Subject: Eight-rotor spraying drone, 72 litres

We sell sprayers to farm contractors through a catalogue, and they keep asking for an electric eight-rotor drone with a 72-litre tank for fields where a tractor can't go. We expect to sell 150 a year.

It carries 72 kg of water-based spray. Ready to fly with an empty tank it should weigh 77 kg, and full it must never exceed 200 kg. Each rotor should give 330 N of peak thrust, for gusts and quick stops. One charge must empty a full tank at 7 L/min or more.

Our customers already own packs and chargers, so it has to take two of their packs: 51.8 V, 42 Ah, 12.5 kg each, 170 x 625 mm in plan and 470 mm tall over the handle. Please keep a fully loaded hover to about 26 kW.

Ready to fly, it must fit a 4.4 m wide field track and stand no taller than 950 mm, so that the operator can fill it from the ground and see over it. For the shed and the trailer it should pack down to 1.5 x 1.5 m and 2.7 m high. One person must be able to pack it down, set it up and change batteries without tools.

It works in spray mist and rain and is hosed down every evening. It flies by satellite position, shows the pilot the view ahead, and senses obstacles ahead and behind as well as its height over the crop.

We need a works cost below 12,000 dollars without packs, with tooling spread over two years. How and where it is made is up to you.

# The design

## What 72 kg of spray asks for

I estimate 92 kg with packs and cables, so 164 kg full. That is 164 x 9.81 = 1,609 N, or 201 N per rotor in hover. Peak thrust is 330 N per rotor, 2,640 N in all, or 1.6 times the full weight. The arms are sized for the peak.

## Main choices

| Question | Chosen | Rejected, and why |
|---|---|---|
| Rotor levels | Four rotors above their arms, four below, planes 260 mm apart | One level with 100 mm between tips needs a 1,542 mm radius: every arm 122 mm longer, 4.16 m overall |
| Packing down | Arms fold upward | Folding down: the hinge is 627 mm above ground and the arm reaches 1,300 mm. Removable arms: eight sets of power plugs and four hoses to part |
| Tank | Slung under the hub | The same 415 mm tall body on the upper plate reaches 627 + 41 + 415 = 1,083 mm, over the 950 limit |
| Arms and plates | Aluminium | Carbon saves an estimated 4 kg but works against the cost target |
| Blades | Two moulded halves, welded | A solid 10 mm section is heavier and cools slowly in the mould |

The rotors stand on a 1,420 mm radius with 540 mm blades. Neighbouring axes are 1,087 mm apart, so the discs almost touch in plan; the two levels keep the tips apart. Upper rotors turn clockwise and lower ones anticlockwise, so their torques cancel.

## Turning the rotors

A 1,080 mm disc needs 201 N x 9.46 m/s = 1.9 kW of ideal power. At a figure of merit of two thirds that is 2.85 kW at the shaft, or 9.1 N m at 3,000 rpm. A direct-drive outrunner rated at 9.5 N m, 15 N m peak, covers this without a gearbox only if the assumed figure of merit holds. Torque rises with thrust, so 330 N takes 14.9 N m.

Two 6902 bearings carry the shaft. A hub shoulder above and a screwed washer below take thrust both ways, since the hanging motors push where the upright ones pull.

Each blade, about 160 g with its centre 249 mm out, pulls 6.3 kN at 3,800 rpm. An 8 mm bolt shoulder holds it between hub and strap, with 3.15 kN at each end: 3,150 / 49.5 = 64 MPa in shear. Bending governs: 3,150 x 7.4 / 49 = 476 MPa, against a yield near 1,080. The PA6 eye bears 6,300 / (8 x 13.5) = 58 MPa; its strength when soaked, warm and after creep must be worked out. The shoulder stands 5 mm deep in a reamed hub seat, so the thread sees no side load. Disc springs and PTFE washers let the blade swing by hand.

## Arms that fold and still carry lift

The arm is a 50 x 1.2 mm tube in 7075-T6. At the fork's nose, 124 mm from the hinge pin, peak thrust bends it with 330 x 1.084 = 358 N m. The tube's 2,190 mm3 section modulus gives 163 MPa, against a yield near 500. Fatigue where the bonded sleeve ends is still to be calculated.

The tube lies in a half-round saddle. A threaded collar wedges over the nose and holds it down, so the 10 mm pin is not the only support. Folding takes 13 turns of the collar; a sprung pawl then holds the arm upright.

## Tank, packs and legs

The tank is long and shallow, and its floor falls to a front sump. It rests on foam sleeves on two cross tubes, which take up moulding scatter; four stays hold it from above. The load's centre still lies 62 mm ahead of the rotors' middle.

Each pack slides sideways into a sheet cage. Two spring plungers release the gate, which drops to the ground. The cage floors are 22 mm above the skids.

## Spray and current

Two diaphragm pumps, rated at 5 L/min, are run at 4 L/min each. At 4 bar that is 27 W of hydraulic power, against 57 W at the motor (0.18 N m at 3,000 rpm). Hoses run inside the arms of the four upper rotors to sixteen nozzles on four bars, so no separate boom has to fold.

Hover takes 8 x 2.85 = 22.8 kW at the shafts. At 88% efficiency that is 26 kW, or 502 A. The packs feed two copper bus plates through 35 mm2 leads. Each arm draws about 63 A through a 150 A fuse and 10 mm2 leads, which pass over the hinge pin and go slack as the arm folds. Every drive has its own signal cable, and every payload unit its own resettable fuse.

Motor kits, bearings, pumps, nozzles, controller, camera, radars and antennas are bought.

## Making 150 a year

| Pieces | Material | Process | What it asks of the shape |
|---|---|---|---|
| Hub plates | 7075-T6 | Laser, drilled | Flat outline |
| Arm tubes | 7075-T6 | Sawn, drilled | Fittings bonded or clamped on |
| Forks, tube clamps | 6061-T6 | Extruded, sawn, milled | One section along the length |
| Housings, blade hubs | 6061-T6, 7075-T6 | Milled | Rounded inside corners |
| Motor bases, bell caps | 6061-T6, 7075-T6 | Turned, milled | Round about the axis |
| Blades | PA6-GF30 | Injection moulded | 2.5 mm skins |
| Tank | HDPE | Rotomoulded | Rounded edges; fittings welded on |
| Canopy | ASA | Vacuum formed | 3 degrees of draft |
| Cages | 5052-H32 | Laser, bent, welded | Bend radii |
| Landing hoops, hangers | 6061-T6 tube | Bent as T4, then aged | One bend radius per tube |
| Skid buffers | EPDM | Water-jet cut from 40 mm sheet | One section along the length |

Blades number 1,200 of each half and hand a year, enough to pay for moulds. One tank per drone does not pay for a blow mould, so it is rotomoulded.

## Building and servicing it

1. Build motors, then drives, then arms.
2. Screw bus, spacers and arms to the lower plate, connect the leads and close with the upper plate.
3. Add beams, landing hoops, their glued-on buffers and hangers; lift in the fitted-out tank and put in its cross tubes.
4. Add cages, then nozzle bars and electronics.
5. Fit the canopy, then the blades. Put the packs in last, so that nobody works on live drives.

A drive unplugs from its arm as a unit. Each suction filter has a valve that shuts off the tank before the bowl is opened.

## Check against the brief

The model that follows doesn't have the redesign that 77 kg would take, nor the other changes named below. The buyer's answer on the weight and the packs, the open sums, the spin test of the blades and the drop test hold up its release.

| Target | Verdict |
|---|---|
| 72 L | To be tested; estimated 84 L gross |
| 77 kg empty | Missed: about 92 kg. Aluminium for carbon is 4 kg of it; machined roots, drives and cages add much of the rest. Even carbon leaves 88 kg: does the buyer accept 92 kg, or want roots, drives and cages redesigned at a higher cost? |
| 200 kg full | Met by estimate: 164 kg |
| 330 N per rotor | To be tested; needs 14.9 of 15 N m, so a longer stator has to be worked out |
| 26 kW hover | To be tested; calculated at 26 kW, no margin |
| A tank per charge, 7 L/min | To be tested; 8 L/min takes 9 minutes, and 502 A throughout would use 75 of 84 Ah |
| Customers' packs | Space for two: not shown; each cage clears 168 x 626 mm at its top edge, so a pack 170 mm wide at that height needs a wider cage. Fit of docks and locking pins: to be tested on the customers' packs. Can they give 251 A each, and 530 A at peak? |
| 4.4 m wide, 950 mm high | Met: 3.92 m and 856 mm, with the filler's rim 523 mm up |
| Packed 1.5 x 1.5 x 2.7 m | Met: 1.16 x 1.23 x 2.38 m, blades along the arms |
| One person, no tools | Tools: met, as collars, pawls and plungers work by hand. One person's effort: to be tested |
| Rain and hosing | To be tested; as the canopy has open arm slots, the hub board first needs a coating and the radio a sealed case |
| Position, view, obstacles, height | Equipment fitted; to be tested |
| 12,000 dollars | Not costed; a full sum, with tooling over 300 drones, is due; aluminium structure, rotomoulded tank and formed canopy serve it |

Weak spots:

- The load sits forward, so the front motors hover at about their rated torque; the tank must move back or the motors grow.
- Blade flutter is estimated at 4,400 rpm, not far above 3,800. The drivers cap the speed at what 330 N takes, and a spin test of soaked, warm blades must prove the margin, as PA6 softens with water and heat; a stiffer blade would weigh more.
- Eight collars at 13 turns each are slow.
- A hard landing has only 22 mm before the cages meet the skids. Two rubber buffers on each skid, 16 mm high, meet the cages' end walls after 6 mm, to keep the skid from denting a lithium pack; a drop test must show whether that size is enough.
- There is no stop button on the drone; the radio's stop command or pulling the packs cuts the drives. The pilot's handset has a guarded button for that command, and on the ground the flight controller stops all eight rotors by itself if the radio link is lost, so that nobody reaches under them while they turn.

design.py (build123d, millimetres) builds the pieces and their assembly, and ends with product, the parts list, where each made piece names the folder of its shop programs. Its other words: bodies: what moves as one, the first standing still; joins: how the copies of a body hold; joints: a tree, each at 0 in the pose drawn; stops: copies that meet at the end of a range; springs: their two ends; cables: drawn only; order: each copy with the way it comes from, and how far; show: about six seconds of the product at work; carries: the load of its use; yearly: how many are made in a year; spec: the ratings, loads, sizes and flows of such a product; drives: what moves each axis; tools: tool points with their payload; balances: it walks, flies, swims or balances; tolerances: datums, sizes and fits that matter, by piece. Part 1 of 4:

FILE: design.py
"""Eight-rotor crop sprayer, 72 L, with arms that fold upward."""
import functools
import math

from build123d import *


# ---- Layout. Heights in hub, frame and tank count from the plane of the arms.
ARM_Z, ARMS, ROTOR_R, BLADE_TIP = 627, 8, 1420, 540
FIRST_ARM = -112.5                                   # arm 1; the others follow clockwise, every second one with its drive hanging
BLADE_LINES = (-27, 108.5, 64, 26.5, -24.5, 111, 69, 20.5)
PITCH = {3: 0.5, 4: 0.7, 5: 0.8, 6: 1.0}             # metric coarse threads
CLEAR = {3: 3.4, 4: 4.5, 5: 5.5, 6: 6.6}
LEAD_IN = 0.5

# ---- Arm and folding root, from the hinge pin outward
HINGE_R = 212
MOTOR_X = ROTOR_R - HINGE_R
TUBE_D, TUBE_WALL, TUBE_X0, TUBE_END = 50, 1.2, 32, 52
SOCKET_D, SOCKET_X, SOCKET_LIP_D = 56, (-17, 80), 44
SOCKET_NOTCH, CLOCK_X, CLOCK_HOLE = (29, 34), (65, 38), 3.1    # the leads bend in the notch; a set screw clocks the tube in socket and clamp
PIN_D, PIN_HEAD, PIN_GROOVE, PIN_TAIL = 10, (16, 3), (8, 1.05), 4.5    # groove for DIN 6799 8
PIN_SCREW_L = 10                                               # a set screw in the socket's end makes the pin turn in its bushes
BUSH_D, BUSH_L, BUSH_FLANGE = 12, 10, (18, 1)
FORK_W, FORK_H, FORK_X, FORK_GAP, SADDLE_X, SADDLE_D = 78, 76, (-22, 124), 58.4, 108, 50.15
SADDLE_SLOT = 51                                               # the way into the bored saddle
FORK_POCKET, FORK_POCKET_DEPTH = ((-5, 11), (-5, 34), (105, 34), (105, 19), (121, 19)), 7.5      # its upper half, round the bush and the screws
FORK_BOSS, FORK_SCREW_X, FORK_SCREW_Y = 11, (-14, 113), 34
NOSE_D, NOSE_TIP_D, NOSE_L, NOSE_TOP = 65, 61, 22, 14          # the collar's cone draws the tube into the saddle, with 4 of take-up
LOCK_D, LOCK_PITCH, SLEEVE_X, SLEEVE_STOP, SLEEVE_RELIEF = 56, 2, (148, 199), (65, 6), (53, 4)      # M56 x 2
LOCK_RING, LOCK_GROOVE = (62, 2), 2.7                          # an O-ring brakes the collar and keeps spray from its thread
COLLAR_D, COLLAR_X, COLLAR_THREAD, COLLAR_MOUTH = 70, (128, 203), (153, 167), 65.3
COLLAR_KNURL = (134, 168)                                      # a fine knurl for wet gloves
ARM_LINES = ((11, 10, 6.5), (-11, 10, 6.5), (0, 18.5, 4), (0, 10, 8))      # plus, minus, signal and hose over the hinge pin: y, z, diameter
RETAINER_X, RETAINER_D, RETAINER_T = 45, 48, 3                 # it stretches over the leads' lugs
# Pawl that drops in front of the upright arm; its own x points away from the socket
PAWL_AT, PAWL_T, PAWL_LIFT, PAWL_W, PAWL_EYE, PAWL_PLAY, PAWL_OPEN = (92, 60), 4, 3.5, (6, 10), 16, 0.7, 14
PAWL_TAIL, PAWL_TAIL_W, PAWL_THUMB = ((4.5, -30), (18, -38.5), (42, -30)), 6.5, 12          # out through the canopy's notch to a thumb tab beside the arm's path
PAWL_PIN_X, PAWL_PIN_TURN, PAWL_PIN, PAWL_SLOT_W, PAWL_SHOULDER = 16, 60, (3, 18), 3.6, 12
COIL_D, WIRE_D, HOOK_L, HOOK_HOLE = 10.2, 1.3, 16, 1.8                                      # its torsion spring asks 3.5 to 5 N at the tab

# ---- Drive unit, from the point where the rotor's axis crosses the tube's
CLAMP_X, CLAMP_D, CLAMP_BORE, DECK_Z, DECK_T = (-66, 62), 56, 50.15, 29, 3
RIB_W, RIB_Z, RIB_NOTCH, PINCH_X, PINCH_Z = 26, -42, (34, 50), (-46, 27), -35
SLIT_W, SLIT_SAW, SLIT_X, SLIT_Z, CROSS_SLOT = 2, 63, 27, -55.5, (8, -22)       # the slit runs out into a cross slot, which frees both jaws
VENT_X, VENT, DRAIN_X, DRAIN_D = (-38, 20), (5, 20), (-20, -9, 2), 3
LEAD_X, LEAD_HOLE, LID_HOLE, DECK_HOLE, HOSE_HOLE = -44, 24, 28, 33, 15
DECK_DRAIN = (5, 1)                                             # lets water out from round the plug of a hanging drive
BOX_X, BOX_W, BOX_H, BOX_R, BOX_WALL, BOX_ROOF, BOX_EDGE, LID_T = (-118, 62), 76, 27, 8, 2.5, 3, 3, 1.5
LID_SEAL, SEAL_REBATE = (4, 1), (1.5, 0.8)                      # width and height of the flat seal and of its rebate; the lid seats on metal
BOX_SCREWS = [(x, s * 33.5) for x in (-57, 44) for s in (1, -1)]
LID_SCREWS = [(-111, s * 31) for s in (1, -1)]
BOARD_TAIL, BOARD_GAP, BOARD_T, BOARD_TOP = -102, 1.2, 1.6, 19  # its parts face the lid, its bare back the heat sink
LEDGE_SCREWS, POST_SCREWS = [(x, y) for x in (22, -22) for y in (30, -30)], [(-62, 0), (-96, 20), (-96, -20)]
BOARD_SCREWS = LEDGE_SCREWS + POST_SCREWS
BOSS_R, POST_D, CORNER_R, LEDGE = 5, 8, 3.2, (10, 25.5)
SINK_W, PAD = 30, (29, 64, 0.8)                                 # the heat sink is a bridge from wall to wall
PHASE_X, PHASE_Y, PHASE_D, PHASE_SLOT, GROMMET_T = 37, (-9.5, 0, 9.5), 6.5, (29, 10), 3      # leads of 10 mm2
GROMMET_HOLE = 6                                                # the rubber grips each lead
DRIVE_SOCKET, DRIVE_PLUG, PLUG_NOSE, POWER_PIN_Y = (24.4, 26), (22, 14), (19, 12), 5.5       # diameter and lower end; diameter and length
PLATED_HOLE = 5                                                 # for the socket's power pins and the phase leads
BOX_Z = DECK_Z + LID_T
MOTOR_Z = BOX_Z + BOX_H
# Motor, from its seat on the housing
MOTOR_D, BASE_D, BASE_FLAT_D, BASE_H, BASE_RIM = 140, 136, 92, 10, 2
BASE_VENTS, BASE_VENT_D, BASE_VENT_R = 36, 6, 61.5
BASE_PILOT, MOTOR_SCREW_R, BASE_POCKET = (36, 1.5), 28, (23, 45, 2.5, 12)
BASE_DISH = (34, 56, 6)
BASE_DRAIN_R, BASE_DRAIN_TURN = 47, 25
TOWER_D, TOWER_STEP_D, TOWER_H, TOWER_BORE = 36, 42, 42, 25
BEARING, BEARING_Z = (15, 28, 7), (7, 35)                                         # 6902
STATOR_D, STATOR_Z, STATOR_H, SLOTS, YOKE, COIL = 128, 22, 16, 36, (40, 46), (48, 61, 7.8, 5)
MAGNET_BORE, MAGNET_Z, MAGNET_H, POLES = 129.2, 20, 20, 42
RING_BORE, RING_Z, BELL_Z = 136, 11.5, 47
RING_SKIRT = (138, 8)                                                             # thinner below the magnets
BELL_H, BELL_PLATE, BELL_SPIGOT, BELL_ROOM, BELL_VENTS, BELL_VENT = 9, 2, 4, (26, 65.5), 12, (14, 4.5)
BELL_BOSS, BELL_HUB, BELL_PILOT, SHAFT_HEAD = 2, (19, 5), (25, 3), (19, 2)
RETAINER, END_SHIM_T = (19, 2), 0.5
HUB_D, HUB_T, HUB_SCREW_R, PIVOT_X, PIVOT_D, STRAP_W, STRAP_T, STRAP_WINDOW = 56, 8, 20, 45, 8, 24, 5, (46, 10)
ROOT_D, ROOT_T, SHIM = 33, 14.5, (32, 1)
ROOT_RECESS = (25, 0.5)                                                           # the washers brake on the root's rim alone
DISC_SPRING, DISC_STACK = (20, 0.9), (3, 3.5)                                     # diameter, thickness; how many, their height as fitted
PIVOT_SEAT, SHOULDER_THREAD = 5, 11                                               # the ISO 7379 shoulder stands in an H7 seat of the hub, which takes the blade's pull
PIVOT_BOSS_D, PIVOT_BOSS_H = 14, PIVOT_SEAT + SHOULDER_THREAD - HUB_T             # a boss under each seat holds the thread, inside the bell
BOLT_RELIEF = PIVOT_BOSS_D + 2
HUB_Z = MOTOR_Z + BELL_Z + BELL_H
BLADE_Z = HUB_Z + HUB_T + SHIM[1] + ROOT_T / 2
STRAP_Z = BLADE_Z + ROOT_T / 2 + SHIM[1]
# Blade: distance from its pivot, leading edge, trailing edge, thickness, camber, pitch angle
BLADE_ROWS = [(0, -15, 15, 10, 0, 0), (20, -18, 19, 10, 0, 0), (48, -19, 28, 10, 1.2, 10), (145, -23, 55, 10, 2.4, 11.5), (BLADE_TIP - PIVOT_X, -14, 21, 3.5, 0.5, 4)]
BLADE_EDGE = 0.8                                     # a deep closed section with its mass forward keeps flutter above 4400 rpm
BLADE_SKIN, HOLLOW_END, ROOT_CORE = 2.5, 365, (7.6, 13, 4)      # too deep to mould solid: a back and a belly, welded; both have the root's eye
BELLY_X, BELLY_SHARE = (54, 445), 0.72               # the belly lies in a step of the back: from and to, and its share of the chord
LENS_D, LENS_L, LENS_WALL, LENS_RIBS, LENS_SPIGOT, LENS_SEAT, LENS_SCREW_Z = 60, 30, 2.2, 10, 8.4, 47.6, -35
LENS_FILLET, SEAT_FILLET, LENS_MOUTH = LENS_WALL / 2, 0.6, 1                       # at flange, ribs and dome; behind the O-ring; the clamp's chamfer clears the first
LAMP_D = 49.4

# ---- Nozzle bar
FOOT_FLANGE, FOOT_BODY, FOOT_L, FOOT_SPIGOT, FOOT_SCREW_R = (46, 12), (27, 68), 96, 30, 18
FOOT_NECK = (18, 88, 93)                             # the ring above the stem's joint
COUPLING, COUPLING_THREAD, HOSE_BORE = (14, 18), (10, 1, 7), 6       # push-in fitting, M10 x 1, for hose 6 x 8
PIPE_D, PIPE_WALL, BAR_Z, BAR_HALF, DROP_L, DROP_ANGLE, BAR_HOLE = 20, 0.6, -243, 146, 36, 60, 14
NOZZLE_X, VALVE_Z, BRANCH_Z, BRANCH_ANGLE, BRANCH_L = 157, -57, -84, 50, 35      # from the bar's axis
FOOT_TURN = 22.5                                     # the bars lie across the line of flight

# ---- Hub and canopy
PLATE_T, UPPER_HALF, LOWER_HALF = 3, 320, 325
PLATE_Z = FORK_H / 2
WINDOW_R, WINDOW_D, WIRE_WINDOW_R, WIRE_WINDOW_D, HOSE_WINDOW_R, GROMMET_LIP = 250, 88, 125, 44, 150, (3, 1.5)
SPACER_R, SPACER_D, SPACER_FOOT, CANOPY_SCREW_Z = (313.5, 175), 12, (20, 30), -14
DIAGONALS = (45, 135, 225, 315)
CANOPY_HALF, CANOPY_EAVE, CANOPY_HEM, CANOPY_SHEET, CANOPY_WALL, CANOPY_DRAFT = 321, 75, -36, 3, 1.9, 3
SIDE_EAVE, GABLE_SLOPE = 62, 4
BROW, RIDGE, SHOULDER, TAIL = (0, -321, 78), (106, -160, 153), (139, -108, 145), (160, 300, 82)       # corners of the facets
CHEEK, TEMPLE, FLANK = (160, -294, 78), (226, -226, 77), (206, -52, 70)
FACET_R, CREASE_R, PETAL_R, RIM_R = 12, 8, 8, 6      # the hot sheet needs radii
CHANNEL_W, CHANNEL_FLOOR, SLOT_W, NOTCH_W, NOTCH_TOP, NOTCH_R = 61, 51, 58, 84, 52, 10
CAMERA, CAMERA_Y, CAMERA_EDGE, CAMERA_SCREW_X = (126, 48, 52), -290, 12, 40
CAMERA_LEAD_X = 2.5                                                               # video and supply leave its back side by side
BRACKET_W, BRACKET_T, BRACKET_FOOT, BRACKET_H = 104, 2, 34, 50
MAST_Y, MAST_D, MAST_WALL, MAST_TOP, MAST_FOOT, MAST_FOOT_Z, MAST_SCREW, GPS = -346, 10, 1.5, 229, (58, 36, 24), 36, (19, 52), (88, 20)
WHIP_ALONG, WHIP_Z, WHIP_TOP = 14, 52, 162         # the antennas' nuts stay above the upper plate
BUS_R, BUS_T, BUS_GAP, BUS_BORE, BUS_FEED_X, BUS_SCREW_R = 60, 2, 16, 58, 50, 36
BUS_EAR, BUS_TERMINAL = (82, 16), (73, 11)           # an ear for each arm; those of plus and minus lie side by side, so both are bolted from above
CARRIER_D, CARRIER_STEM, CARRIER_BORE, CARRIER_FLOOR, CARRIER_SCREW_R = 86, 56, (25, 48), 16, 20
HOOD_R, HOOD_WALL, HOOD_TOP, HOOD_SLOTS, HOOD_FOOT = 98, 1.5, 32, (13, 22, 15, 25), (14, 3.5, 104)    # width and top of the slots for arm and pack leads
SERVICE_R, SERVICE_PLUG = 72, (32, 14, 12)
HUB_BOARD, HUB_BOARD_Y, HUB_BOARD_SCREW, STANDOFF = (124, 64), -98, (57, 27), 8
PORT_PITCH, PORT_ROWS = 13.6, (-19, 3, 20)
PAYLOAD_ROW = [((k - 3.5) * PORT_PITCH, PORT_ROWS[0]) for k in range(8)]
HUB_PORTS = {"payload": PAYLOAD_ROW[:-1], "radio": PAYLOAD_ROW[-1:], "drive": [((k - 3.5) * PORT_PITCH, PORT_ROWS[1]) for k in range(ARMS)],
             "pack": [(s * 44, PORT_ROWS[2]) for s in (1, -1)], "controller": [(6, PORT_ROWS[2])], "supply": [(-28, PORT_ROWS[2])], "camera": [(32, PORT_ROWS[2])]}
CONTROLLER, RADIO, POWER_MODULE, MODULE_X, MODULE_Y, DAMPER_T = (72, 48, 20), (58, 84, 26), (42, 62, 18), 112, 80, 5
FLOW_METER, FLOW_METER_Y, FLOW_SCREW_X = (96, 56, 36), -84, 55
FLOW_EAR = 5

# ---- Landing frame and cages
BEAM, BEAM_L, BEAM_WALL, BEAM_WEBS = 66, 356, 1.5, (-4.5, 4.5, 22)
BEAM_Y, BEAM_Z = 313.6, -PLATE_Z - PLATE_T - BEAM / 2
LEG_D, LEG_WALL, LEG_BEND, LEG_X0, LEG_KNEE_X, SKID_X, SKID_Y = 35, 2, 78, 72, 232, 420, 590
SKID_Z = LEG_D / 2 - ARM_Z
SKID_BUFFER = (45, 40, 16)                           # width, length and height over the skid; it catches a cage's end wall in a hard landing
HANGER_D, HANGER_WALL, HANGER_BEND, HANGER_X, HANGER_Z, HANGER_END = 30, 1.5, 68, 338, -60, -565
END_PLUG = (3, 14)                                   # head and shank of the plugs in the hangers' ends
CRUSH_SLEEVE = (9, HANGER_D - HANGER_WALL)           # each bolt clamps the far wall through a sleeve
HANGER_Y = SPACER_R[0] * math.sqrt(0.5)
CROSS_D, CROSS_WALL, TEE_D, TEE_X, TEE_FLOOR = 25, 1.5, 32, (6, 60), 36
UPPER_CROSS_Z, FRONT_CROSS_Z, REAR_CROSS_Z, CAGE_BOLT_Z = -142, -370, -343, -535
SEAT_D, SEAT_HORN, STAY_D, STAY_X = 24, 11, 16, 107
CAGE, CAGE_T, CAGE_Z, CAGE_RIM, CAGE_BAR, CAGE_BAY = (182, 630, 215), 2, -570, 19, 17, (122, 142)      # its floor is 22 above the skid
CAGE_FLANGE, CAGE_FLARE = 12, (10, 30, 20, 175)      # the inner side's top edge is a beam from hangers to end walls; length, angle and ends of the lead-in
CAGE_X = HANGER_X + HANGER_D / 2 + CAGE[0] / 2
PACK, PACK_BASE, PACK_BODY, PACK_LID, PACK_HUMP, HANDLE = (164, 620), 52, 342, 45, (520, 38), (46, 430, 80, 16)
PACK_X, PACK_GRIP = CAGE_FLANGE + 0.5 + (PACK[0] - CAGE[0]) / 2, (22, 110, (12, 34))      # it is drawn off its dock by a grip at the dock's height
PACK_RIB_Y = (-285, -120, 120, 285)                  # the shut gate bears on these and keeps the pack on its dock
DOCK, DOCK_X, DOCK_SCREW_Y = (60, 70, 42), -47, 45
LEAF_SCREW_Y, LEAF_SCREW_Z = 20, 10
KNOB_AT, GATE_TAB, GATE_HINGE_Y, GATE_PIVOT = (74, 203), (29, 24), 175, (CAGE[0] / 2 + 2, -3)      # the outer side drops to let the pack out
PLUNGER, PLUNGER_PIN, PLUNGER_STROKE = (10, 14, 20), (6, 15), 12     # at each end one pins gate, tray and pack together: hole, barrel, its length; pin, its reach
RADAR, RADAR_SCREW_X, RIVET_NUT = (100, 50, 12), 58, (6, 10, 7.4)      # body, length, head and bulge

# ---- Tank. Each part: side outline as (y, z), how far each of its sides draws in at the flanks, half its flat width, half its width
TANK_TOP, TANK_REAR, COLUMN_TOP, COLUMN_Y, TANK_WALL, TANK_EDGE, TANK_CREASE = -200, 600, -155, -555, 3, 9, 3
CUSHION, CUSHION_X, CUSHION_SQUEEZE = 45, (80, 280), 1.5      # sponge sleeves on the lower cross tubes take up the moulding's scatter
GROOVE_EDGE = 6                                      # only the front pair lies in grooves, and the liquid runs between them
TANK_BROW, TANK_WAIST, SUMP_HEEL, SUMP_NAPE = (-320, -188), (-425, -495), (-340, -570), (-262, -188)
TANK_FRONT = ((TANK_BROW, TANK_WAIST, (-445, SUMP_HEEL[1]), SUMP_HEEL, SUMP_NAPE), (20, 20, 62, 0, 0), 265, 312)
TANK_BODY = (((-290, TANK_TOP), (-345, -363), (TANK_REAR, -295), (TANK_REAR, TANK_TOP)), (0, 0, 420, 16), 190, 298)       # long and shallow, it brings the load under the rotors' middle
TANK_COLUMN = (((COLUMN_Y, COLUMN_TOP), (COLUMN_Y, -265), (-412, -558), (-295, -330), (-295, COLUMN_TOP)), (20, 20, 0, 0, 0), 78, 98)
NECK_Y, NECK_D, NECK_PITCH, NECK_TOP, NECK_BORE, NECK_HOLE, NECK_THREAD, NECK_ROOT = -458, 176, 4, -104, 160, 166, 32, 170.5
CAP_D, CAP_H, CAP_TOP, CAP_RELIEF, GASKET_T = 192, 35, 4, (177, 12), 3
FLUTES, FLUTE_D, FLUTE_DEPTH = 12, 120, 3.5
VALVE_STEM, VENT_R, VENT_D, UMBRELLA = 4, 6, 2.5, (20, 1.5)                       # air follows the liquid through an umbrella valve
STRAINER, STRAINER_RIM, NECK_LEDGE = (148, 95, 2), (159, 2), (150, 2.2, 6)        # the strainer hangs on a ledge under the gasket's land
OUTLET_X, OUTLET_UP, OUTLET_HOLE, BOSS, BOSS_THREAD = (170, -170, 0), 33, 25, (42, 14), (20, 1.5)
DRAIN_Y = -385                                       # in the sump's floor
BOSS_SEAL = (30, 2, 0.4)                             # flat seal: diameter, thickness, squeeze
PUMP_X, PUMP_DOWN, PUMP_FEET, PUMP_AXIS, PUMP_PORT = 185, 225, (30, 44), 38, (80, 52)
TANK_INSERT = (26, 14, 12, 10)                       # flange, boss, its height, its thread; welded on in a jig, over a closed wall
UP, DOWN = (0, 0, 1), (0, 0, -1)


def polar(r, angle, z=0.0):
    return (r * math.cos(math.radians(angle)), r * math.sin(math.radians(angle)), z)


def plain(at, along, d, depth, **more):
    return {"at": tuple(at), "along": tuple(along), "d": d, "depth": depth, **more}


def tapped(at, along, m, depth):
    return plain(at, along, m - PITCH[m], depth + 3 * PITCH[m], tap=m, tap_depth=depth)


def reamed(at, along, d, depth):
    return plain(at, along, d - 0.2, depth, ream=d, countersink=d + 2 * LEAD_IN)


def drill(holes):
    """Takes a list of holes out of the part being built."""
    tools = []
    for hole in holes:
        mouth = Plane(hole["at"], z_dir=hole["along"])
        size = hole.get("ream", hole["d"])
        tool = Solid.make_cylinder(size / 2, hole["depth"], mouth)
        if "tap" in hole:
            tool += Solid.make_cylinder(hole["tap"] / 2, hole["tap_depth"], mouth)
        if "point" in hole:
            tool += Solid.make_cone(size / 2, 0, size / 2 / math.tan(math.radians(hole["point"] / 2)), mouth.offset(hole["depth"]))
        if "countersink" in hole:
            tool += Solid.make_cone(hole["countersink"] / 2, size / 2, (hole["countersink"] - size) / 2, mouth)
        tools.append(tool)
    add(tools, mode=Mode.SUBTRACT)


def outline(points, plane=Plane.XY):
    return plane * Face(Wire.make_polygon(points))


def half_section(points):
    """A lathe section (radius, height) about Z."""
    return outline(points, Plane.XZ)


def block(x, y, z, mode=Mode.ADD):
    """A box between the given limits."""
    with Locations((x[0], y[0], z[0])):
        Box(x[1] - x[0], y[1] - y[0], z[1] - z[0], align=Align.MIN, mode=mode)


def rod(at, along, d, length, mode=Mode.ADD):
    add(Solid.make_cylinder(d / 2, length, Plane(at, z_dir=along)), mode=mode)


def sharp_edges(part):
    """The edges at which two faces meet at an angle."""
    normals = {}
    for face in part.faces():
        for edge in face.edges():
            normals.setdefault(edge, []).append(face.normal_at(edge @ 0.5))
    return ShapeList(edge for edge, pair in normals.items() if pair[0].get_angle(pair[-1]) > 5)


def corners(sketch):
    """The vertices at which a sketch's outline turns."""
    headings = {}
    for edge in sketch.edges():
        for vertex in edge.vertices():
            headings.setdefault(vertex, []).append(edge % (0 if (edge @ 0 - Vector(vertex)).length < 1e-4 else 1))
    return ShapeList(vertex for vertex, pair in headings.items() if pair[0].cross(pair[-1]).length > 0.05)


def both(size):
    return (-size / 2, size / 2)


def arm_angle(i):
    return FIRST_ARM - i * 360 / ARMS


# ================================================================ Arm and root
def through_pin(width):
    return reamed((0, width / 2, 0), (0, -1, 0), PIN_D, width)


def tube_holes(hanging):
    """A hanging tube is turned over, and has no hole that would face the sky."""
    side = -1 if hanging else 1
    holes = [plain((CLOCK_X[0], side * TUBE_D / 2, 0), (0, -side, 0), CLOCK_HOLE, 4), plain((MOTOR_X + CLOCK_X[1], TUBE_D / 2, 0), (0, -1, 0), CLOCK_HOLE, 4),
             plain((MOTOR_X + LEAD_X, 0, TUBE_D / 2), DOWN, LEAD_HOLE, 8)]
    return holes if hanging else [*holes, plain((MOTOR_X, 0, -TUBE_D / 2), UP, HOSE_HOLE, 5)]


def drilled_tube(hanging):
    with BuildPart() as tube:
        extrude(Plane.YZ.offset(TUBE_X0) * pipe_section(TUBE_D, TUBE_WALL), amount=MOTOR_X + TUBE_END - TUBE_X0)
        drill(tube_holes(hanging))
    return tube.part


def make_arm_tube():
    return drilled_tube(hanging=False)


def make_hanging_tube():
    return drilled_tube(hanging=True)


SOCKET_BORE = TUBE_D + 0.15
PIN_SCREW_Y = (SOCKET_D + SOCKET_LIP_D) / 4
SOCKET_HOLES = [through_pin(SOCKET_D), tapped((CLOCK_X[0], SOCKET_D / 2, 0), (0, -1, 0), 3, 4), tapped((SOCKET_X[0], PIN_SCREW_Y, 0), (1, 0, 0), 3, 1 - SOCKET_X[0] - PIN_D / 2)]


def socket_notch():
    end, width = SOCKET_NOTCH
    with BuildSketch() as notch:
        with Locations((end, 0)):
            RectangleRounded(70, width, 6.5, align=(Align.MAX, Align.CENTER))
    return notch.sketch


def make_root_socket():
    (x0, x1), r, bore, lip, c = SOCKET_X, SOCKET_D / 2, SOCKET_BORE / 2, SOCKET_LIP_D / 2, LEAD_IN
    with BuildPart() as socket:
        revolve(outline([(x0, lip + 1), (x0, r - 1), (x0 + 1, r), (x1 - 1, r), (x1, r - 1), (x1, bore + c), (x1 - c, bore),
                         (TUBE_X0, bore), (TUBE_X0, lip), (x0 + 1, lip)]), Axis.X)
        extrude(socket_notch(), amount=r, mode=Mode.SUBTRACT)
        drill(SOCKET_HOLES)
    return socket.part


def fork_section(saddle=SADDLE_D):
    with BuildSketch() as section:
        Rectangle(FORK_W, FORK_H)
        Circle(saddle / 2, mode=Mode.SUBTRACT)
        Rectangle(SADDLE_SLOT, FORK_H, align=(Align.CENTER, Align.MIN), mode=Mode.SUBTRACT)
        fillet(section.vertices().filter_by(lambda v: abs(v.Y) > 1), 0.5)
    return section.sketch


def fork_pocket():
    half = [(FORK_BOSS, FORK_BOSS), *FORK_POCKET]
    with BuildSketch() as pocket:
        Polygon(*[(x, -z) for x, z in half], *half[::-1], align=None)
        fillet(pocket.vertices(), 6.5)
    return pocket.sketch


def fork_window():
    return Pos(SADDLE_X - 100, 0) * RectangleRounded(200, FORK_GAP, 6.5, mode=Mode.PRIVATE)


FORK_SCREWS = [(x, s * FORK_SCREW_Y) for x in FORK_SCREW_X for s in (1, -1)]
FORK_HOLES = [*[tapped((x, y, s * PLATE_Z), (0, 0, -s), 5, 13) for x, y in FORK_SCREWS for s in (1, -1)], reamed((0, FORK_W / 2, 0), (0, -1, 0), BUSH_D, FORK_W)]


NOSE_TIP = FORK_X[1] + NOSE_L
NOSE = [(FORK_X[1], NOSE_D / 2), (NOSE_TIP, NOSE_TIP_D / 2)]


def make_root_fork():
    (x0, x1), pocket, window = FORK_X, fork_pocket(), fork_window()
    with BuildPart() as fork:
        extrude(Plane.YZ.offset(x0) * fork_section(), amount=NOSE_TIP - x0)
        revolve(outline([*NOSE, (NOSE_TIP, FORK_W), (x1, FORK_W)]), Axis.X, mode=Mode.SUBTRACT)
        block((x1, NOSE_TIP), both(FORK_W), (NOSE_TOP, FORK_H), Mode.SUBTRACT)
        extrude(window, amount=FORK_H, both=True, mode=Mode.SUBTRACT)
        for side in (1, -1):
            extrude(Plane.XZ.offset(side * FORK_W / 2) * pocket, amount=-side * FORK_POCKET_DEPTH, mode=Mode.SUBTRACT)
        drill(FORK_HOLES)
    return fork.part


def make_lead_retainer():
    """Grips the leads and the hose where they leave the tube."""
    with BuildPart() as retainer:
        rod((0, 0, 0), UP, RETAINER_D, RETAINER_T)
        drill([plain((y, z, 0), UP, d, RETAINER_T) for y, z, d in ARM_LINES])
    return retainer.part


def make_lock_collar():
    (x0, x1), (a, b), r, thread, mouth = COLLAR_X, COLLAR_THREAD, COLLAR_D / 2, LOCK_D / 2, COLLAR_MOUTH / 2
    cone = lambda x: (x, (NOSE_D + (NOSE_TIP_D - NOSE_D) * (x - FORK_X[1]) / NOSE_L) / 2 + 0.02)
    with BuildPart() as collar:
        revolve(outline([(x0, cone(x0)[1] + LEAD_IN), (x0, r - 1), (x0 + 1, r), (x1 - 1, r), (x1, r - 1), (x1, mouth + LEAD_IN), (x1 - LEAD_IN, mouth),
                         (b, mouth), (b, thread), (a, thread), (a, cone(a)[1]), cone(x0 + LEAD_IN)]), Axis.X)
    return collar.part


SLEEVE_THREAD_END = SLEEVE_X[1] - SLEEVE_STOP[1] - SLEEVE_RELIEF[1]
LOCK_RING_X = SLEEVE_X[1] - SLEEVE_STOP[1] / 2


def make_lock_sleeve():
    """It is bonded with the arm in its saddle, against a gauge on the tip of the fork's nose."""
    (x0, x1), (stop, stop_l), r, bore, neck, end, c = SLEEVE_X, SLEEVE_STOP, LOCK_D / 2, SOCKET_BORE / 2, SLEEVE_RELIEF[0] / 2, SLEEVE_THREAD_END, LEAD_IN
    with BuildPart() as sleeve:
        revolve(outline([(x0, bore + c), (x0, neck), (x0 + r - neck, r), (end, r), (end, neck), (x1 - stop_l, neck), (x1 - stop_l, stop / 2), (x1, stop / 2), (x1, bore), (x0 + c, bore)]), Axis.X)
        extrude(Plane.YZ.offset(LOCK_RING_X) * pipe_section(LOCK_RING[0] + 8, 4), amount=LOCK_GROOVE / 2, both=True, mode=Mode.SUBTRACT)
    return sleeve.part


PIN_R = PIN_D / 2 - 0.02
PIN_GROOVE_Z = -FORK_W - 0.2


def make_hinge_pin():
    (head, head_h), (groove, groove_w), z, end = PIN_HEAD, PIN_GROOVE, PIN_GROOVE_Z, -FORK_W - PIN_TAIL
    with BuildPart() as pin:
        revolve(half_section([(0, head_h), (head / 2 - LEAD_IN, head_h), (head / 2, head_h - LEAD_IN), (head / 2, 0), (PIN_R, 0), (PIN_R, z), (groove / 2, z),
                              (groove / 2, z - groove_w), (PIN_R, z - groove_w), (PIN_R, end + 1), (PIN_R - 1, end + 0.0), (0, end)]), Axis.Z)
    return pin.part


PAWL_REACH = math.hypot(*PAWL_AT) - SOCKET_D / 2 - PAWL_PLAY
PAWL_SEAT = Pos(PAWL_AT) * Rot(0, 0, math.degrees(math.atan2(PAWL_AT[1], PAWL_AT[0])))
PAWL_HOLES = [reamed((0, 0, PAWL_T), DOWN, PIVOT_D, PAWL_T), plain(polar(PAWL_PIN_X, PAWL_PIN_TURN, PAWL_T), DOWN, PAWL_PIN[0] - 0.2, PAWL_T, ream=PAWL_PIN[0])]
PAWL_PIN_SIDE, HOOK_AT = Rot(0, 0, PAWL_PIN_TURN), (COIL_D / 2, HOOK_L)


def pawl_outline():
    """Its tip is square to the line from socket to pivot, so the arm's push doesn't open it."""
    (tip, root), tail = PAWL_W, [Vector(p) for p in ((0, 0), *PAWL_TAIL)]
    with BuildSketch() as shape:
        Polygon((0, root / 2), (-PAWL_REACH, tip / 2), (-PAWL_REACH, -tip / 2), (0, -root / 2), align=None)
        Circle(PAWL_EYE / 2)
        SlotCenterPoint(polar(PAWL_PIN_X / 2, PAWL_PIN_TURN), polar(PAWL_PIN_X, PAWL_PIN_TURN), 3 * PAWL_PIN[0])
        for a, b in zip(tail, tail[1:]):
            SlotCenterPoint((a + b) / 2, b, PAWL_TAIL_W)
        with Locations(tail[-1]):
            Circle(PAWL_THUMB / 2)
        fillet(corners(shape), 1)
    return shape.sketch


def make_arm_pawl():
    with BuildPart() as pawl:
        extrude(pawl_outline(), amount=PAWL_T)
        drill(PAWL_HOLES)
    return pawl.part


# ================================================================ Drive unit
def clamp_section(bore=CLAMP_BORE):
    with BuildSketch() as section:
        Circle(CLAMP_D / 2)
        with Locations((0, DECK_Z)):
            Rectangle(BOX_W, DECK_T, align=(Align.CENTER, Align.MAX))
            Rectangle(42, 16, align=(Align.CENTER, Align.MAX))
        with Locations((0, RIB_Z)):
            Rectangle(RIB_W, 20, align=(Align.CENTER, Align.MIN))
        fillet(section.vertices().filter_by(lambda v: v.Y < DECK_Z - 1), 1.5)
        Circle(bore / 2, mode=Mode.SUBTRACT)
    return section.sketch


FOOT_SCREWS = [polar(FOOT_SCREW_R, FOOT_TURN + turn)[:2] for turn in (0, 180)]
PINCH_SEAT, DECK_HOLE_DEPTH = RIB_W / 2 - 4, 11


def clamp_holes(port):
    holes = [plain((x, y, DECK_Z), DOWN, CLEAR[4], DECK_T + 1) for x, y in BOX_SCREWS]
    holes += [plain((x, s * CLAMP_D / 2, 0), (0, -s, 0), DRAIN_D, 5) for x in DRAIN_X for s in (1, -1)]
    holes += [tapped((CLOCK_X[1], CLAMP_D / 2, 0), (0, -1, 0), 3, 4), plain((CLOCK_X[1], -CLAMP_D / 2, 0), (0, 1, 0), DRAIN_D, 5)]
    for x in PINCH_X:
        mouth, way = (x, RIB_W / 2, PINCH_Z), (0, -1, 0)
        holes += [plain(mouth, way, 7.5, RIB_W / 2 - PINCH_SEAT, flat=True), plain(mouth, way, CLEAR[4], RIB_W / 2), tapped((x, -RIB_W / 2, PINCH_Z), (0, 1, 0), 4, RIB_W / 2)]
    holes.append(tapped((CLAMP_X[1], 0, LENS_SCREW_Z), (-1, 0, 0), 3, 7.5))
    if port:
        holes += [plain((0, 0, RIB_Z), UP, HOSE_HOLE, 20), *[tapped((x, y, RIB_Z), UP, 4, 10) for x, y in FOOT_SCREWS]]
    return holes


def tube_clamp(port):
    with BuildPart() as clamp:
        extrude(Plane.YZ.offset(CLAMP_X[0]) * clamp_section(), amount=CLAMP_X[1] - CLAMP_X[0])
        for end, size in ((0, LEAD_IN), (-1, LENS_MOUTH)):
            chamfer(clamp.faces().sort_by(Axis.X)[end].inner_wires()[0].edges(), size)
        block(RIB_NOTCH, both(BOX_W), (RIB_Z, -CLAMP_D / 2), Mode.SUBTRACT)
        block((RIB_NOTCH[0], RIB_NOTCH[0] + CROSS_SLOT[0]), both(BOX_W), (RIB_Z, CROSS_SLOT[1]), Mode.SUBTRACT)
        block((LEAD_X - DECK_DRAIN[0] / 2, LEAD_X + DECK_DRAIN[0] / 2), both(BOX_W), (DECK_Z - DECK_DRAIN[1], DECK_Z), Mode.SUBTRACT)
        with BuildSketch(Plane.XZ):
            with Locations((SLIT_X - 60, SLIT_Z)):
                SlotCenterToCenter(120, SLIT_SAW)
        extrude(amount=SLIT_W / 2, both=True, mode=Mode.SUBTRACT)
        with BuildSketch(Plane.XZ):
            with Locations(*[(x, 0) for x in VENT_X]):
                SlotOverall(VENT[1], VENT[0], rotation=90)
        extrude(amount=BOX_W, both=True, mode=Mode.SUBTRACT)
        rod((LEAD_X, 0, DECK_Z), DOWN, DECK_HOLE, DECK_HOLE_DEPTH, Mode.SUBTRACT)
        drill(clamp_holes(port))
    return clamp.part


def make_upright_clamp():
    return tube_clamp(port=True)


def make_hanging_clamp():
    return tube_clamp(port=False)


def box_outline(inset=0.0):
    with BuildSketch() as shape:
        with Locations((sum(BOX_X) / 2, 0)):
            RectangleRounded(BOX_X[1] - BOX_X[0] - 2 * inset, BOX_W - 2 * inset, BOX_R - inset)
    return shape.sketch


def box_room():
    """The driver's room, round the screw bosses."""
    with BuildSketch() as room:
        add(box_outline(BOX_WALL))
        with Locations(*BOX_SCREWS):
            Circle(BOSS_R, mode=Mode.SUBTRACT)
        for x, y in LID_SCREWS:
            with Locations((x - BOSS_R, y + math.copysign(BOSS_R, y))):
                RectangleRounded(4 * BOSS_R - 1, 4 * BOSS_R - 1, BOSS_R - 0.5, mode=Mode.SUBTRACT)
        flank, end = BOX_W / 2 - BOX_WALL, BOX_X[0] + BOX_WALL
        fillet(room.vertices().filter_by(lambda v: (abs(abs(v.Y) - flank) < 0.01 and v.X < BOX_X[1] - BOX_R - 1) or abs(v.X - end) < 0.01), CORNER_R)
    return room.sketch


def beside_wall(by):
    """The room's outline, moved outward."""
    with BuildSketch() as shape:
        offset(box_room(), by)
    return shape.sketch


def room_over_board(sink):
    """The room between board and roof: round ledges and posts, and from the heat sink's face on round that too."""
    (wide, edge), ledge_x = LEDGE, LEDGE_SCREWS[0][0]
    with BuildSketch() as room:
        add(box_room())
        if sink:
            Rectangle(SINK_W, BOX_W, mode=Mode.SUBTRACT)
        with GridLocations(2 * ledge_x, 2 * edge + BOX_W, 1 if sink else 2, 2):
            Rectangle(wide + 2 * ledge_x * sink, BOX_W, mode=Mode.SUBTRACT)
        fillet(corners(room), CORNER_R)
        with Locations(*POST_SCREWS):
            Circle(POST_D / 2, mode=Mode.SUBTRACT)
    return room.sketch


def phase_slot():
    with BuildSketch() as slot:
        with Locations((PHASE_X, 0)):
            SlotOverall(*PHASE_SLOT, rotation=90)
    return slot.sketch


MOTOR_SCREWS = [polar(MOTOR_SCREW_R, a)[:2] for a in DIAGONALS]
BOX_HOLES = [*[tapped((x, y, 0), UP, 4, 11) for x, y in BOX_SCREWS], *[tapped((x, y, 0), UP, 3, 8) for x, y in LID_SCREWS],
             *[tapped((x, y, BOARD_TOP), UP, 3, 5.2) for x, y in BOARD_SCREWS],
             *[plain((x, y, BOX_H), DOWN, CLEAR[4], BOX_ROOF + 1) for x, y in MOTOR_SCREWS]]


SINK_Z, CEILING = BOARD_TOP + PAD[2], BOX_H - BOX_ROOF


def make_driver_housing():
    with BuildPart() as housing:
        extrude(box_outline(), amount=BOX_H)
        chamfer(housing.edges().group_by(Axis.Z)[-1], BOX_EDGE)
        extrude(beside_wall(SEAL_REBATE[0]), amount=SEAL_REBATE[1], mode=Mode.SUBTRACT)
        extrude(box_room(), amount=BOARD_TOP, mode=Mode.SUBTRACT)
        extrude(room_over_board(sink=False), amount=SINK_Z, mode=Mode.SUBTRACT)
        extrude(room_over_board(sink=True), amount=CEILING, mode=Mode.SUBTRACT)
        rod((0, 0, BOX_H), DOWN, BASE_PILOT[0], BASE_PILOT[1] + 0.2, Mode.SUBTRACT)
        extrude(phase_slot(), amount=BOX_H, mode=Mode.SUBTRACT)
        drill(BOX_HOLES)
    return housing.part


GROMMET_L, GROMMET_W = (size + 0.4 for size in PHASE_SLOT)


def make_phase_grommet():
    with BuildPart() as grommet:
        with BuildSketch():
            SlotOverall(GROMMET_L, GROMMET_W, rotation=90)
        extrude(amount=GROMMET_T)
        drill([plain((0, y, 0), UP, GROMMET_HOLE, GROMMET_T) for y in PHASE_Y])
    return grommet.part


def make_driver_lid():
    with BuildPart() as lid:
        extrude(box_outline(), amount=LID_T)
        drill([*[plain((x, y, 0), UP, CLEAR[4], LID_T) for x, y in BOX_SCREWS], *[plain((x, y, 0), UP, CLEAR[3], LID_T) for x, y in LID_SCREWS],
               plain((LEAD_X, 0, 0), UP, LID_HOLE, LID_T)])
    return lid.part


def make_lid_seal():
    outer = SEAL_REBATE[0] - 0.1
    with BuildPart() as seal:
        extrude(beside_wall(outer), amount=LID_SEAL[1])
        extrude(beside_wall(outer - LID_SEAL[0]), amount=LID_SEAL[1], mode=Mode.SUBTRACT)
    return seal.part


def make_driver_board():
    with BuildPart() as board:
        with BuildSketch() as shape:
            add(beside_wall(-BOARD_GAP))
            split(bisect_by=Plane.YZ.offset(BOARD_TAIL))
            fillet(corners(shape), 3)
        extrude(amount=BOARD_T)
        drill([*[plain((x, y, 0), UP, 3.2, BOARD_T) for x, y in BOARD_SCREWS], *[plain((LEAD_X, s * POWER_PIN_Y, 0), UP, PLATED_HOLE, BOARD_T) for s in (1, -1)],
               *[plain((PHASE_X, y, 0), UP, PLATED_HOLE, BOARD_T) for y in PHASE_Y]])
    return board.part


def base_pockets():
    r0, r1, _, spoke = BASE_POCKET
    with BuildSketch() as pockets:
        Circle(r1)
        Circle(r0, mode=Mode.SUBTRACT)
        for turn in DIAGONALS[:2]:
            Rectangle(BASE_D, spoke, rotation=turn, mode=Mode.SUBTRACT)
        fillet(pockets.vertices(), 4.2)
    return pockets.sketch


BASE_HOLES = [*[tapped((x, y, 0), UP, 4, BASE_H) for x, y in MOTOR_SCREWS],
              *[plain(polar(BASE_VENT_R, k * 360 / BASE_VENTS, BASE_H), DOWN, BASE_VENT_D, BASE_H) for k in range(BASE_VENTS)]]
# Each pocket of a standing motor drains: two over the housing's chamfers, two through the cone on to its roof
BASE_DRAINS = [plain(polar(r, turn + side, BASE_H), DOWN, BASE_VENT_D, BASE_H) for r, turn in ((BOX_W / 2 - BOX_EDGE, 90), (BASE_DRAIN_R, BASE_DRAIN_TURN)) for side in (0, 180)]
PILOT_R = BASE_PILOT[0] / 2 - 0.03


def make_motor_base():
    seat, c, low, (lower, upper) = BEARING[1] / 2 - 0.005, LEAD_IN, -BASE_PILOT[1], BEARING_Z      # the bearings' seats have the fit M7
    with BuildPart() as base:
        revolve(half_section([(seat + c, low), (PILOT_R - c, low), (PILOT_R, low + c), (PILOT_R, 0), (BASE_FLAT_D / 2, 0), (BASE_D / 2, BASE_H - BASE_RIM), (BASE_D / 2, BASE_H),
                              (TOWER_STEP_D / 2, BASE_H), (TOWER_STEP_D / 2, STATOR_Z), (TOWER_D / 2, STATOR_Z), (TOWER_D / 2, TOWER_H - c), (TOWER_D / 2 - c, TOWER_H),
                              (seat + c, TOWER_H), (seat, TOWER_H - c), (seat, upper), (TOWER_BORE / 2, upper), (TOWER_BORE / 2, lower + BEARING[2]), (seat, lower + BEARING[2]), (seat, low + c)]), Axis.Z)
        extrude(Plane.XY.offset(BASE_POCKET[2]) * base_pockets(), amount=BASE_H, mode=Mode.SUBTRACT)
        extrude(Plane.XY.offset(BASE_DISH[2]) * pipe_section(2 * BASE_DISH[1], BASE_DISH[1] - BASE_DISH[0]), amount=BASE_H, mode=Mode.SUBTRACT)
        extrude(phase_slot(), amount=BASE_H, mode=Mode.SUBTRACT)
        drill(BASE_HOLES + BASE_DRAINS)
    return base.part


HUB_SCREWS = [polar(HUB_SCREW_R, a)[:2] for a in DIAGONALS]
BELL_HOLES = [tapped((x, y, BELL_H), DOWN, 4, BELL_H + BELL_BOSS) for x, y in HUB_SCREWS] + [plain((s * PIVOT_X, 0, BELL_H), DOWN, BOLT_RELIEF, BELL_PLATE) for s in (1, -1)]
BELL_SPIGOT_R, BELL_PILOT_R = RING_BORE / 2 - 0.03, BELL_PILOT[0] / 2 - 0.02
BELL_TOP = BELL_H + BELL_PILOT[1]

def make_bell_cap():
    r, bore, c, (hub, hub_h), seat = MOTOR_D / 2, BEARING[0] / 2, LEAD_IN, BELL_HUB, BELL_TOP - SHAFT_HEAD[1]
    with BuildPart() as cap:
        revolve(half_section([(bore + c, -hub_h), (hub / 2, -hub_h), (hub / 2, -BELL_SPIGOT), (BELL_SPIGOT_R - c, -BELL_SPIGOT), (BELL_SPIGOT_R, c - BELL_SPIGOT), (BELL_SPIGOT_R, 0),
                              (r, 0), (r, BELL_H - 1.5), (r - 1.5, BELL_H), (BELL_PILOT_R, BELL_H), (BELL_PILOT_R, BELL_TOP - c), (BELL_PILOT_R - c, BELL_TOP),
                              (SHAFT_HEAD[0] / 2 + 0.2, BELL_TOP), (SHAFT_HEAD[0] / 2 + 0.2, seat), (bore + c, seat), (bore, seat - c), (bore, c - hub_h)]), Axis.Z)
        for inner, top in ((hub / 2, -BELL_BOSS), (BELL_ROOM[0], BELL_H - BELL_PLATE)):
            with BuildSketch(Plane.XY.offset(top)):
                Circle(BELL_ROOM[1])
                Circle(inner, mode=Mode.SUBTRACT)
            extrude(amount=-2 * BELL_H, mode=Mode.SUBTRACT)
        with BuildSketch(Plane.XY.offset(BELL_VENT[1])):
            with PolarLocations(r, BELL_VENTS):
                Rectangle(16, BELL_VENT[0])
        extrude(amount=-2 * BELL_H, mode=Mode.SUBTRACT)
        drill(BELL_HOLES)
    return cap.part


RING_H = BELL_Z - RING_Z


def make_rotor_ring():
    r, bore, c, skirt_r, skirt_h = MOTOR_D / 2, RING_BORE / 2, 0.3, RING_SKIRT[0] / 2, RING_SKIRT[1]
    with BuildPart() as ring:
        revolve(half_section([(skirt_r, 0), (r - c, 0), (r, c), (r, RING_H), (bore + c, RING_H), (bore, RING_H - c), (bore, skirt_h), (skirt_r, skirt_h - 1)]), Axis.Z)
    return ring.part


SHAFT_R, SHAFT_SEAT_R = BEARING[0] / 2 + 0.004, BEARING[0] / 2 + 0.025      # k5 in the bearings, 0.05 tight in the bell
SHAFT_L = BELL_Z + BELL_TOP - SHAFT_HEAD[1] - BEARING_Z[0] + END_SHIM_T
SHAFT_SEAT_Z, SHAFT_THREAD, SHAFT_FILLET = SHAFT_L - (BELL_TOP - SHAFT_HEAD[1] + BELL_HUB[1]) + 1, 13, 0.5


def make_motor_shaft():
    (head, head_h), c = SHAFT_HEAD, LEAD_IN
    with BuildPart() as shaft:
        revolve(half_section([(0, 0), (SHAFT_R - c, 0), (SHAFT_R, c), (SHAFT_R, SHAFT_SEAT_Z), (SHAFT_SEAT_R, SHAFT_SEAT_Z), (SHAFT_SEAT_R, SHAFT_L), (head / 2, SHAFT_L),
                              (head / 2, SHAFT_L + head_h - c), (head / 2 - c, SHAFT_L + head_h), (0, SHAFT_L + head_h)]), Axis.Z)
        fillet(shaft.edges().filter_by_position(Axis.Z, SHAFT_L - 0.1, SHAFT_L + 0.1).sort_by(SortBy.LENGTH)[0], SHAFT_FILLET)
        drill([tapped((0, 0, 0), UP, 5, SHAFT_THREAD)])
    return shaft.part


def make_shaft_retainer():
    with BuildPart() as washer:
        rod((0, 0, 0), UP, *RETAINER)
        drill([plain((0, 0, 0), UP, CLEAR[5], RETAINER[1])])
    return washer.part


HUB_PILOT = reamed((0, 0, 0), UP, BELL_PILOT[0], HUB_T)
HUB_SEATS = [reamed((s * PIVOT_X, 0, HUB_T), DOWN, PIVOT_D, PIVOT_SEAT) for s in (1, -1)]
HUB_HOLES = [*[tapped((s * PIVOT_X, 0, HUB_T - PIVOT_SEAT), DOWN, 6, SHOULDER_THREAD) for s in (1, -1)],
             *[plain((x, y, HUB_T), DOWN, CLEAR[4], HUB_T) for x, y in HUB_SCREWS]]


def hub_outline():
    with BuildSketch() as shape:
        Circle(HUB_D / 2)
        SlotCenterToCenter(2 * PIVOT_X, SHIM[0])
        fillet(shape.vertices().filter_by(lambda v: abs(v.X) < HUB_D / 2 and abs(v.Y) > 1), 6)
    return shape.sketch


def make_blade_hub():
    with BuildPart() as hub:
        extrude(hub_outline(), amount=HUB_T)
        with BuildSketch():
            with GridLocations(2 * PIVOT_X, 0, 2, 1):
                Circle(PIVOT_BOSS_D / 2)
        extrude(amount=-PIVOT_BOSS_H)
        drill([HUB_PILOT, *HUB_SEATS])
        drill(HUB_HOLES)
    return hub.part


STRAP_HOLES = [reamed((s * PIVOT_X, 0, STRAP_T), DOWN, PIVOT_D, STRAP_T) for s in (1, -1)]


def strap_outline():
    with BuildSketch() as shape:
        Rectangle(2 * PIVOT_X, STRAP_W)
        with GridLocations(2 * PIVOT_X, 0, 2, 1):
            Circle(SHIM[0] / 2)
        fillet(shape.vertices().filter_by(lambda v: abs(v.Y) > 1), 8)
        SlotOverall(*STRAP_WINDOW, mode=Mode.SUBTRACT)
    return shape.sketch


def make_blade_strap():
    with BuildPart() as strap:
        extrude(strap_outline(), amount=STRAP_T)
        drill(STRAP_HOLES)
    return strap.part


def blade_point(row, share, lift):
    """A point of a blade's section: a share of the chord behind the leading edge, and above the chord."""
    x, nose, tail, _, _, angle = row
    y = nose + share * (tail - nose)
    return Vector(x, y, lift - y * math.tan(math.radians(angle)))


SHARES = (0, 0.03, 0.1, 0.2, 0.35, 0.5, 0.65, 0.8, 0.92, 1)
NECK_FULLNESS, FOIL_FULLNESS = (0, 0.42, 0.76, 0.95, 1, 1, 1, 0.9, 0.6, 0), (0, 0.52, 0.86, 1, 0.93, 0.72, 0.48, 0.26, 0.1, 0)


def camber_point(row, share, lift=0.0):
    return blade_point(row, share, 4 * row[4] * share * (1 - share) + lift)


def half_depths(row):
    return [(BLADE_EDGE + f * (row[3] - BLADE_EDGE)) / 2 for f in (FOIL_FULLNESS if row[5] else NECK_FULLNESS)]


def aerofoil(row):
    top, under = ([camber_point(row, s, side * deep) for s, deep in zip(SHARES, half_depths(row))] for side in (1, -1))
    steps = [math.sqrt(s) for s in SHARES]
    return Wire([Edge.make_spline(top, parameters=steps), Edge.make_line(top[-1], under[-1]), Edge.make_spline(under, parameters=steps), Edge.make_line(under[0], top[0])])


def blade_side(side, half_w=90, half_h=50):
    """All that lies above or below the camber line, which twists with the blade."""
    sections = []
    for row in ((-half_h, *BLADE_ROWS[0][1:]), *BLADE_ROWS[1:], (BLADE_TIP, *BLADE_ROWS[-1][1:])):
        line = [camber_point(row, k / 4) for k in range(5)]
        sections.append(Wire.make_polygon(line + [Vector(row[0], y, z) for y, z in ((half_w, line[-1].Z), (half_w, side * half_h), (-half_w, side * half_h), (-half_w, line[0].Z))]))
    return Solid.make_loft(sections, ruled=True)


def blade_hollow(side):
    """The room inside the back or the belly, and the ring that cores its root."""
    sections, (inner, outer, deep) = [], ROOT_CORE
    for row in BLADE_ROWS:
        roof = [(SHARES[k], half_depths(row)[k] - BLADE_SKIN) for k in ((2, 3, 4, 5) if row[5] else (2, 3, 6, 7))]
        mouth = [camber_point(row, s, -side) for s in (roof[-1][0] + 0.02, roof[0][0] - 0.02)]
        sections.append(Wire.make_polygon([camber_point(row, s, side * max(lift, 0.2)) for s, lift in roof] + mouth))
    with BuildPart() as hollow:
        add(Solid.make_loft(sections, ruled=True))
        split(bisect_by=Plane.YZ.offset(HOLLOW_END), keep=Keep.BOTTOM)
        revolve(half_section([(0, -side * 2), (ROOT_D / 2 - 0.4, -side * 2), (ROOT_D / 2, side * ROOT_T), (0, side * ROOT_T)]), Axis.Z, mode=Mode.SUBTRACT)
        revolve(half_section([(inner, -side), (outer, -side), (outer - 0.2, side * deep), (inner + 0.2, side * deep)]), Axis.Z)
    return hollow.part


@functools.cache
def blade_form():
    with BuildPart() as blade:
        add(Solid.make_loft([aerofoil(row) for row in BLADE_ROWS], ruled=True))
        with BuildSketch():
            Circle(ROOT_D / 2)
        extrude(amount=ROOT_T / 2, both=True, taper=1)
        for side in (1, -1):
            rod((0, 0, side * ROOT_T / 2), (0, 0, -side), *ROOT_RECESS, Mode.SUBTRACT)
        drill([plain((0, 0, ROOT_T / 2), DOWN, PIVOT_D + 0.2, ROOT_T)])
    return blade.part


def belly_room():
    step = [(row[0], blade_point(row, BELLY_SHARE, 0).Y) for row in BLADE_ROWS[2:]]
    with BuildPart() as room:
        extrude(outline([*step, (step[-1][0], -ROOT_D), (step[0][0], -ROOT_D)]), amount=ROOT_D, both=True)
        block((-ROOT_D, BELLY_X[0]), both(4 * ROOT_D), both(2 * ROOT_D))
        split(bisect_by=Plane.YZ.offset(BELLY_X[1]), keep=Keep.BOTTOM)
        add(blade_side(-1), mode=Mode.INTERSECT)
    return room.part


@functools.cache
def make_clockwise_blade():
    with BuildPart() as blade:
        add(blade_form())
        add([belly_room(), blade_hollow(1)], mode=Mode.SUBTRACT)
    return blade.part


@functools.cache
def make_clockwise_belly():
    with BuildPart() as belly:
        add(blade_form())
        add(belly_room(), mode=Mode.INTERSECT)
        add(blade_hollow(-1), mode=Mode.SUBTRACT)
    return belly.part


def make_anticlockwise_blade():
    # The hanging rotors take the other hand, so that the torques cancel; a plain mirror image
    with BuildPart() as blade:
        add(mirror(make_clockwise_blade(), Plane.XZ, mode=Mode.PRIVATE))
    return blade.part


def make_anticlockwise_belly():
    with BuildPart() as belly:
        add(mirror(make_clockwise_belly(), Plane.XZ, mode=Mode.PRIVATE))
    return belly.part


LENS_FLANGE, LENS_PILOT, LENS_RIB_END = 2.5, 2.5, 14
LENS_OUTSIDE = [(LENS_FLANGE, 24.3), (16, 23.8), (24, 18), (28.5, 16), (LENS_L, 13), (LENS_L, 9.5), (LENS_L - 0.6, 9), (LENS_L - 0.6, 5), (LENS_L, 4.5), (LENS_L, 0)]


LENS_INSIDE = [(LENS_L - LENS_WALL, 0), (LENS_L - LENS_WALL, 12.3), (27, 14.3), (22.9, 16.1), (15.2, 21.6), (-LENS_SPIGOT, 22)]
LENS_ROUNDS = [*LENS_INSIDE[1:3], LENS_INSIDE[4]]


def lens_room():
    with BuildPart() as room:
        with BuildSketch() as section:
            add(outline([*LENS_INSIDE, (-LENS_SPIGOT, 0)]))
            for corner in LENS_ROUNDS:
                fillet(section.vertices().sort_by_distance(corner)[0], LENS_FILLET)
        revolve(axis=Axis.X)
    return room.part


def make_lamp_lens():
    pilot, seat = CLAMP_BORE / 2 - 0.15, LENS_SEAT / 2
    with BuildPart() as lens:
        with BuildSketch() as section:
            add(outline([(-LENS_SPIGOT, seat - LEAD_IN), (LEAD_IN - LENS_SPIGOT, seat - 0.1), (-LENS_PILOT, seat), (-LENS_PILOT, pilot - 0.06), (0, pilot), (0, LENS_D / 2), (LENS_FLANGE, LENS_D / 2),
                         *LENS_OUTSIDE, *LENS_INSIDE]))
            for corner in ((0, pilot), *LENS_ROUNDS):
                fillet(section.vertices().sort_by_distance(corner)[0], LENS_FILLET)
            fillet(section.vertices().sort_by_distance((-LENS_PILOT, seat))[0], SEAT_FILLET)
        revolve(axis=Axis.X)
        with BuildSketch(Plane.YZ):
            with Locations((0, LENS_SCREW_Z / 2 - 16)):
                RectangleRounded(16, 15, 4)
            with Locations((0, LENS_SCREW_Z)):
                Circle(CLEAR[3] / 2, mode=Mode.SUBTRACT)
        extrude(amount=LENS_FLANGE)
        for k in range(LENS_RIBS):
            turn = Rot(360 * k / LENS_RIBS, 0, 0)
            loft([turn * outline([(23, -1), (LENS_D / 2 - 0.2, -1), (LENS_D / 2 - 0.2, 1), (23, 1)], Plane.YZ.offset(LENS_FLANGE)),
                  turn * outline([(23, -0.75), (LENS_D / 2 - 2, -0.75), (LENS_D / 2 - 2, 0.75), (23, 0.75)], Plane.YZ.offset(LENS_RIB_END))])
        roots = sharp_edges(lens.part).filter_by_position(Axis.X, LENS_FLANGE - 0.1, LENS_RIB_END - 0.1)
        fillet(roots.filter_by(lambda e: math.hypot((e @ 0.5).Y, (e @ 0.5).Z) < LENS_D / 2 - 2), LENS_FILLET)
    return lens.part


def make_lamp_board():
    with BuildPart() as board:
        rod((0, 0, 0), UP, LAMP_D, BOARD_T)
    return board.part


# ================================================================ Nozzle bar
FOOT_HOLES = [plain(polar(FOOT_SCREW_R, a), DOWN, CLEAR[4], FOOT_FLANGE[1]) for a in (0, 90, 180, 270)]
FOOT_BORE = (15, 114)
FOOT_SPIGOT_R = PIPE_D / 2 - PIPE_WALL - 0.08


def make_stem_foot():
    (flange, flange_h), (body, body_l), end = FOOT_FLANGE, FOOT_BODY, -FOOT_L - FOOT_SPIGOT
    with BuildPart() as foot:
        revolve(half_section([(0, 0), (flange / 2, 0), (flange / 2, 1 - flange_h), (flange / 2 - 1, -flange_h), (body / 2, -flange_h),
                              (body / 2, 2 - body_l), (body / 2 - 2, -body_l), (PIPE_D / 2, -body_l), (PIPE_D / 2, -FOOT_L), (FOOT_SPIGOT_R, -FOOT_L), (FOOT_SPIGOT_R, end + LEAD_IN), (FOOT_SPIGOT_R - LEAD_IN, end), (0, end)]), Axis.Z)
        extrude(Plane.XY.offset(-FOOT_NECK[2]) * pipe_section(FOOT_NECK[0] + 8, 4), amount=FOOT_NECK[2] - FOOT_NECK[1], mode=Mode.SUBTRACT)
        drill([plain((0, 0, end), UP, *FOOT_BORE), plain((0, 0, 0), DOWN, COUPLING_THREAD[0], -end - FOOT_BORE[1]), *FOOT_HOLES])
    return foot.part


def pipe_section(d=PIPE_D, wall=PIPE_WALL):
    with BuildSketch() as section:
        Circle(d / 2)
        Circle(d / 2 - wall, mode=Mode.SUBTRACT)
    return section.sketch


STEM_Z = (4.5, RIB_Z - FOOT_L - BAR_Z)               # from the cross bar's axis
MITRE = DROP_ANGLE / 2


def make_stem_tube():
    with BuildPart() as stem:
        extrude(Plane.XY.offset(STEM_Z[0]) * pipe_section(), amount=STEM_Z[1] - STEM_Z[0])
        rod((-PIPE_D, 0, 0), (1, 0, 0), PIPE_D, 2 * PIPE_D, Mode.SUBTRACT)
    return stem.part


BAR_HOLES = [plain((0, 0, PIPE_D / 2), DOWN, BAR_HOLE, 6)]


def make_cross_bar():
    with BuildPart() as bar:
        extrude(Plane.YZ * pipe_section(), amount=BAR_HALF + PIPE_D, both=True)
        for s in (1, -1):
            split(bisect_by=Plane((s * BAR_HALF, 0, 0), z_dir=(-s * math.cos(math.radians(MITRE)), 0, math.sin(math.radians(MITRE)))))
        drill(BAR_HOLES)
    return bar.part


def make_drop_tube():
    with BuildPart() as drop:
        extrude(Plane.YZ.offset(DROP_L) * pipe_section(), amount=-DROP_L - PIPE_D)
        split(bisect_by=Plane((0, 0, 0), z_dir=(math.cos(math.radians(MITRE)), 0, math.sin(math.radians(MITRE)))))
    return drop.part


# ================================================================ Hub
def on_arm(i, x, y):
    """A point of arm i's root, in the hub's plan."""
    return tuple(Vector(HINGE_R + x, y).rotate(Axis.Z, arm_angle(i)))[:2]
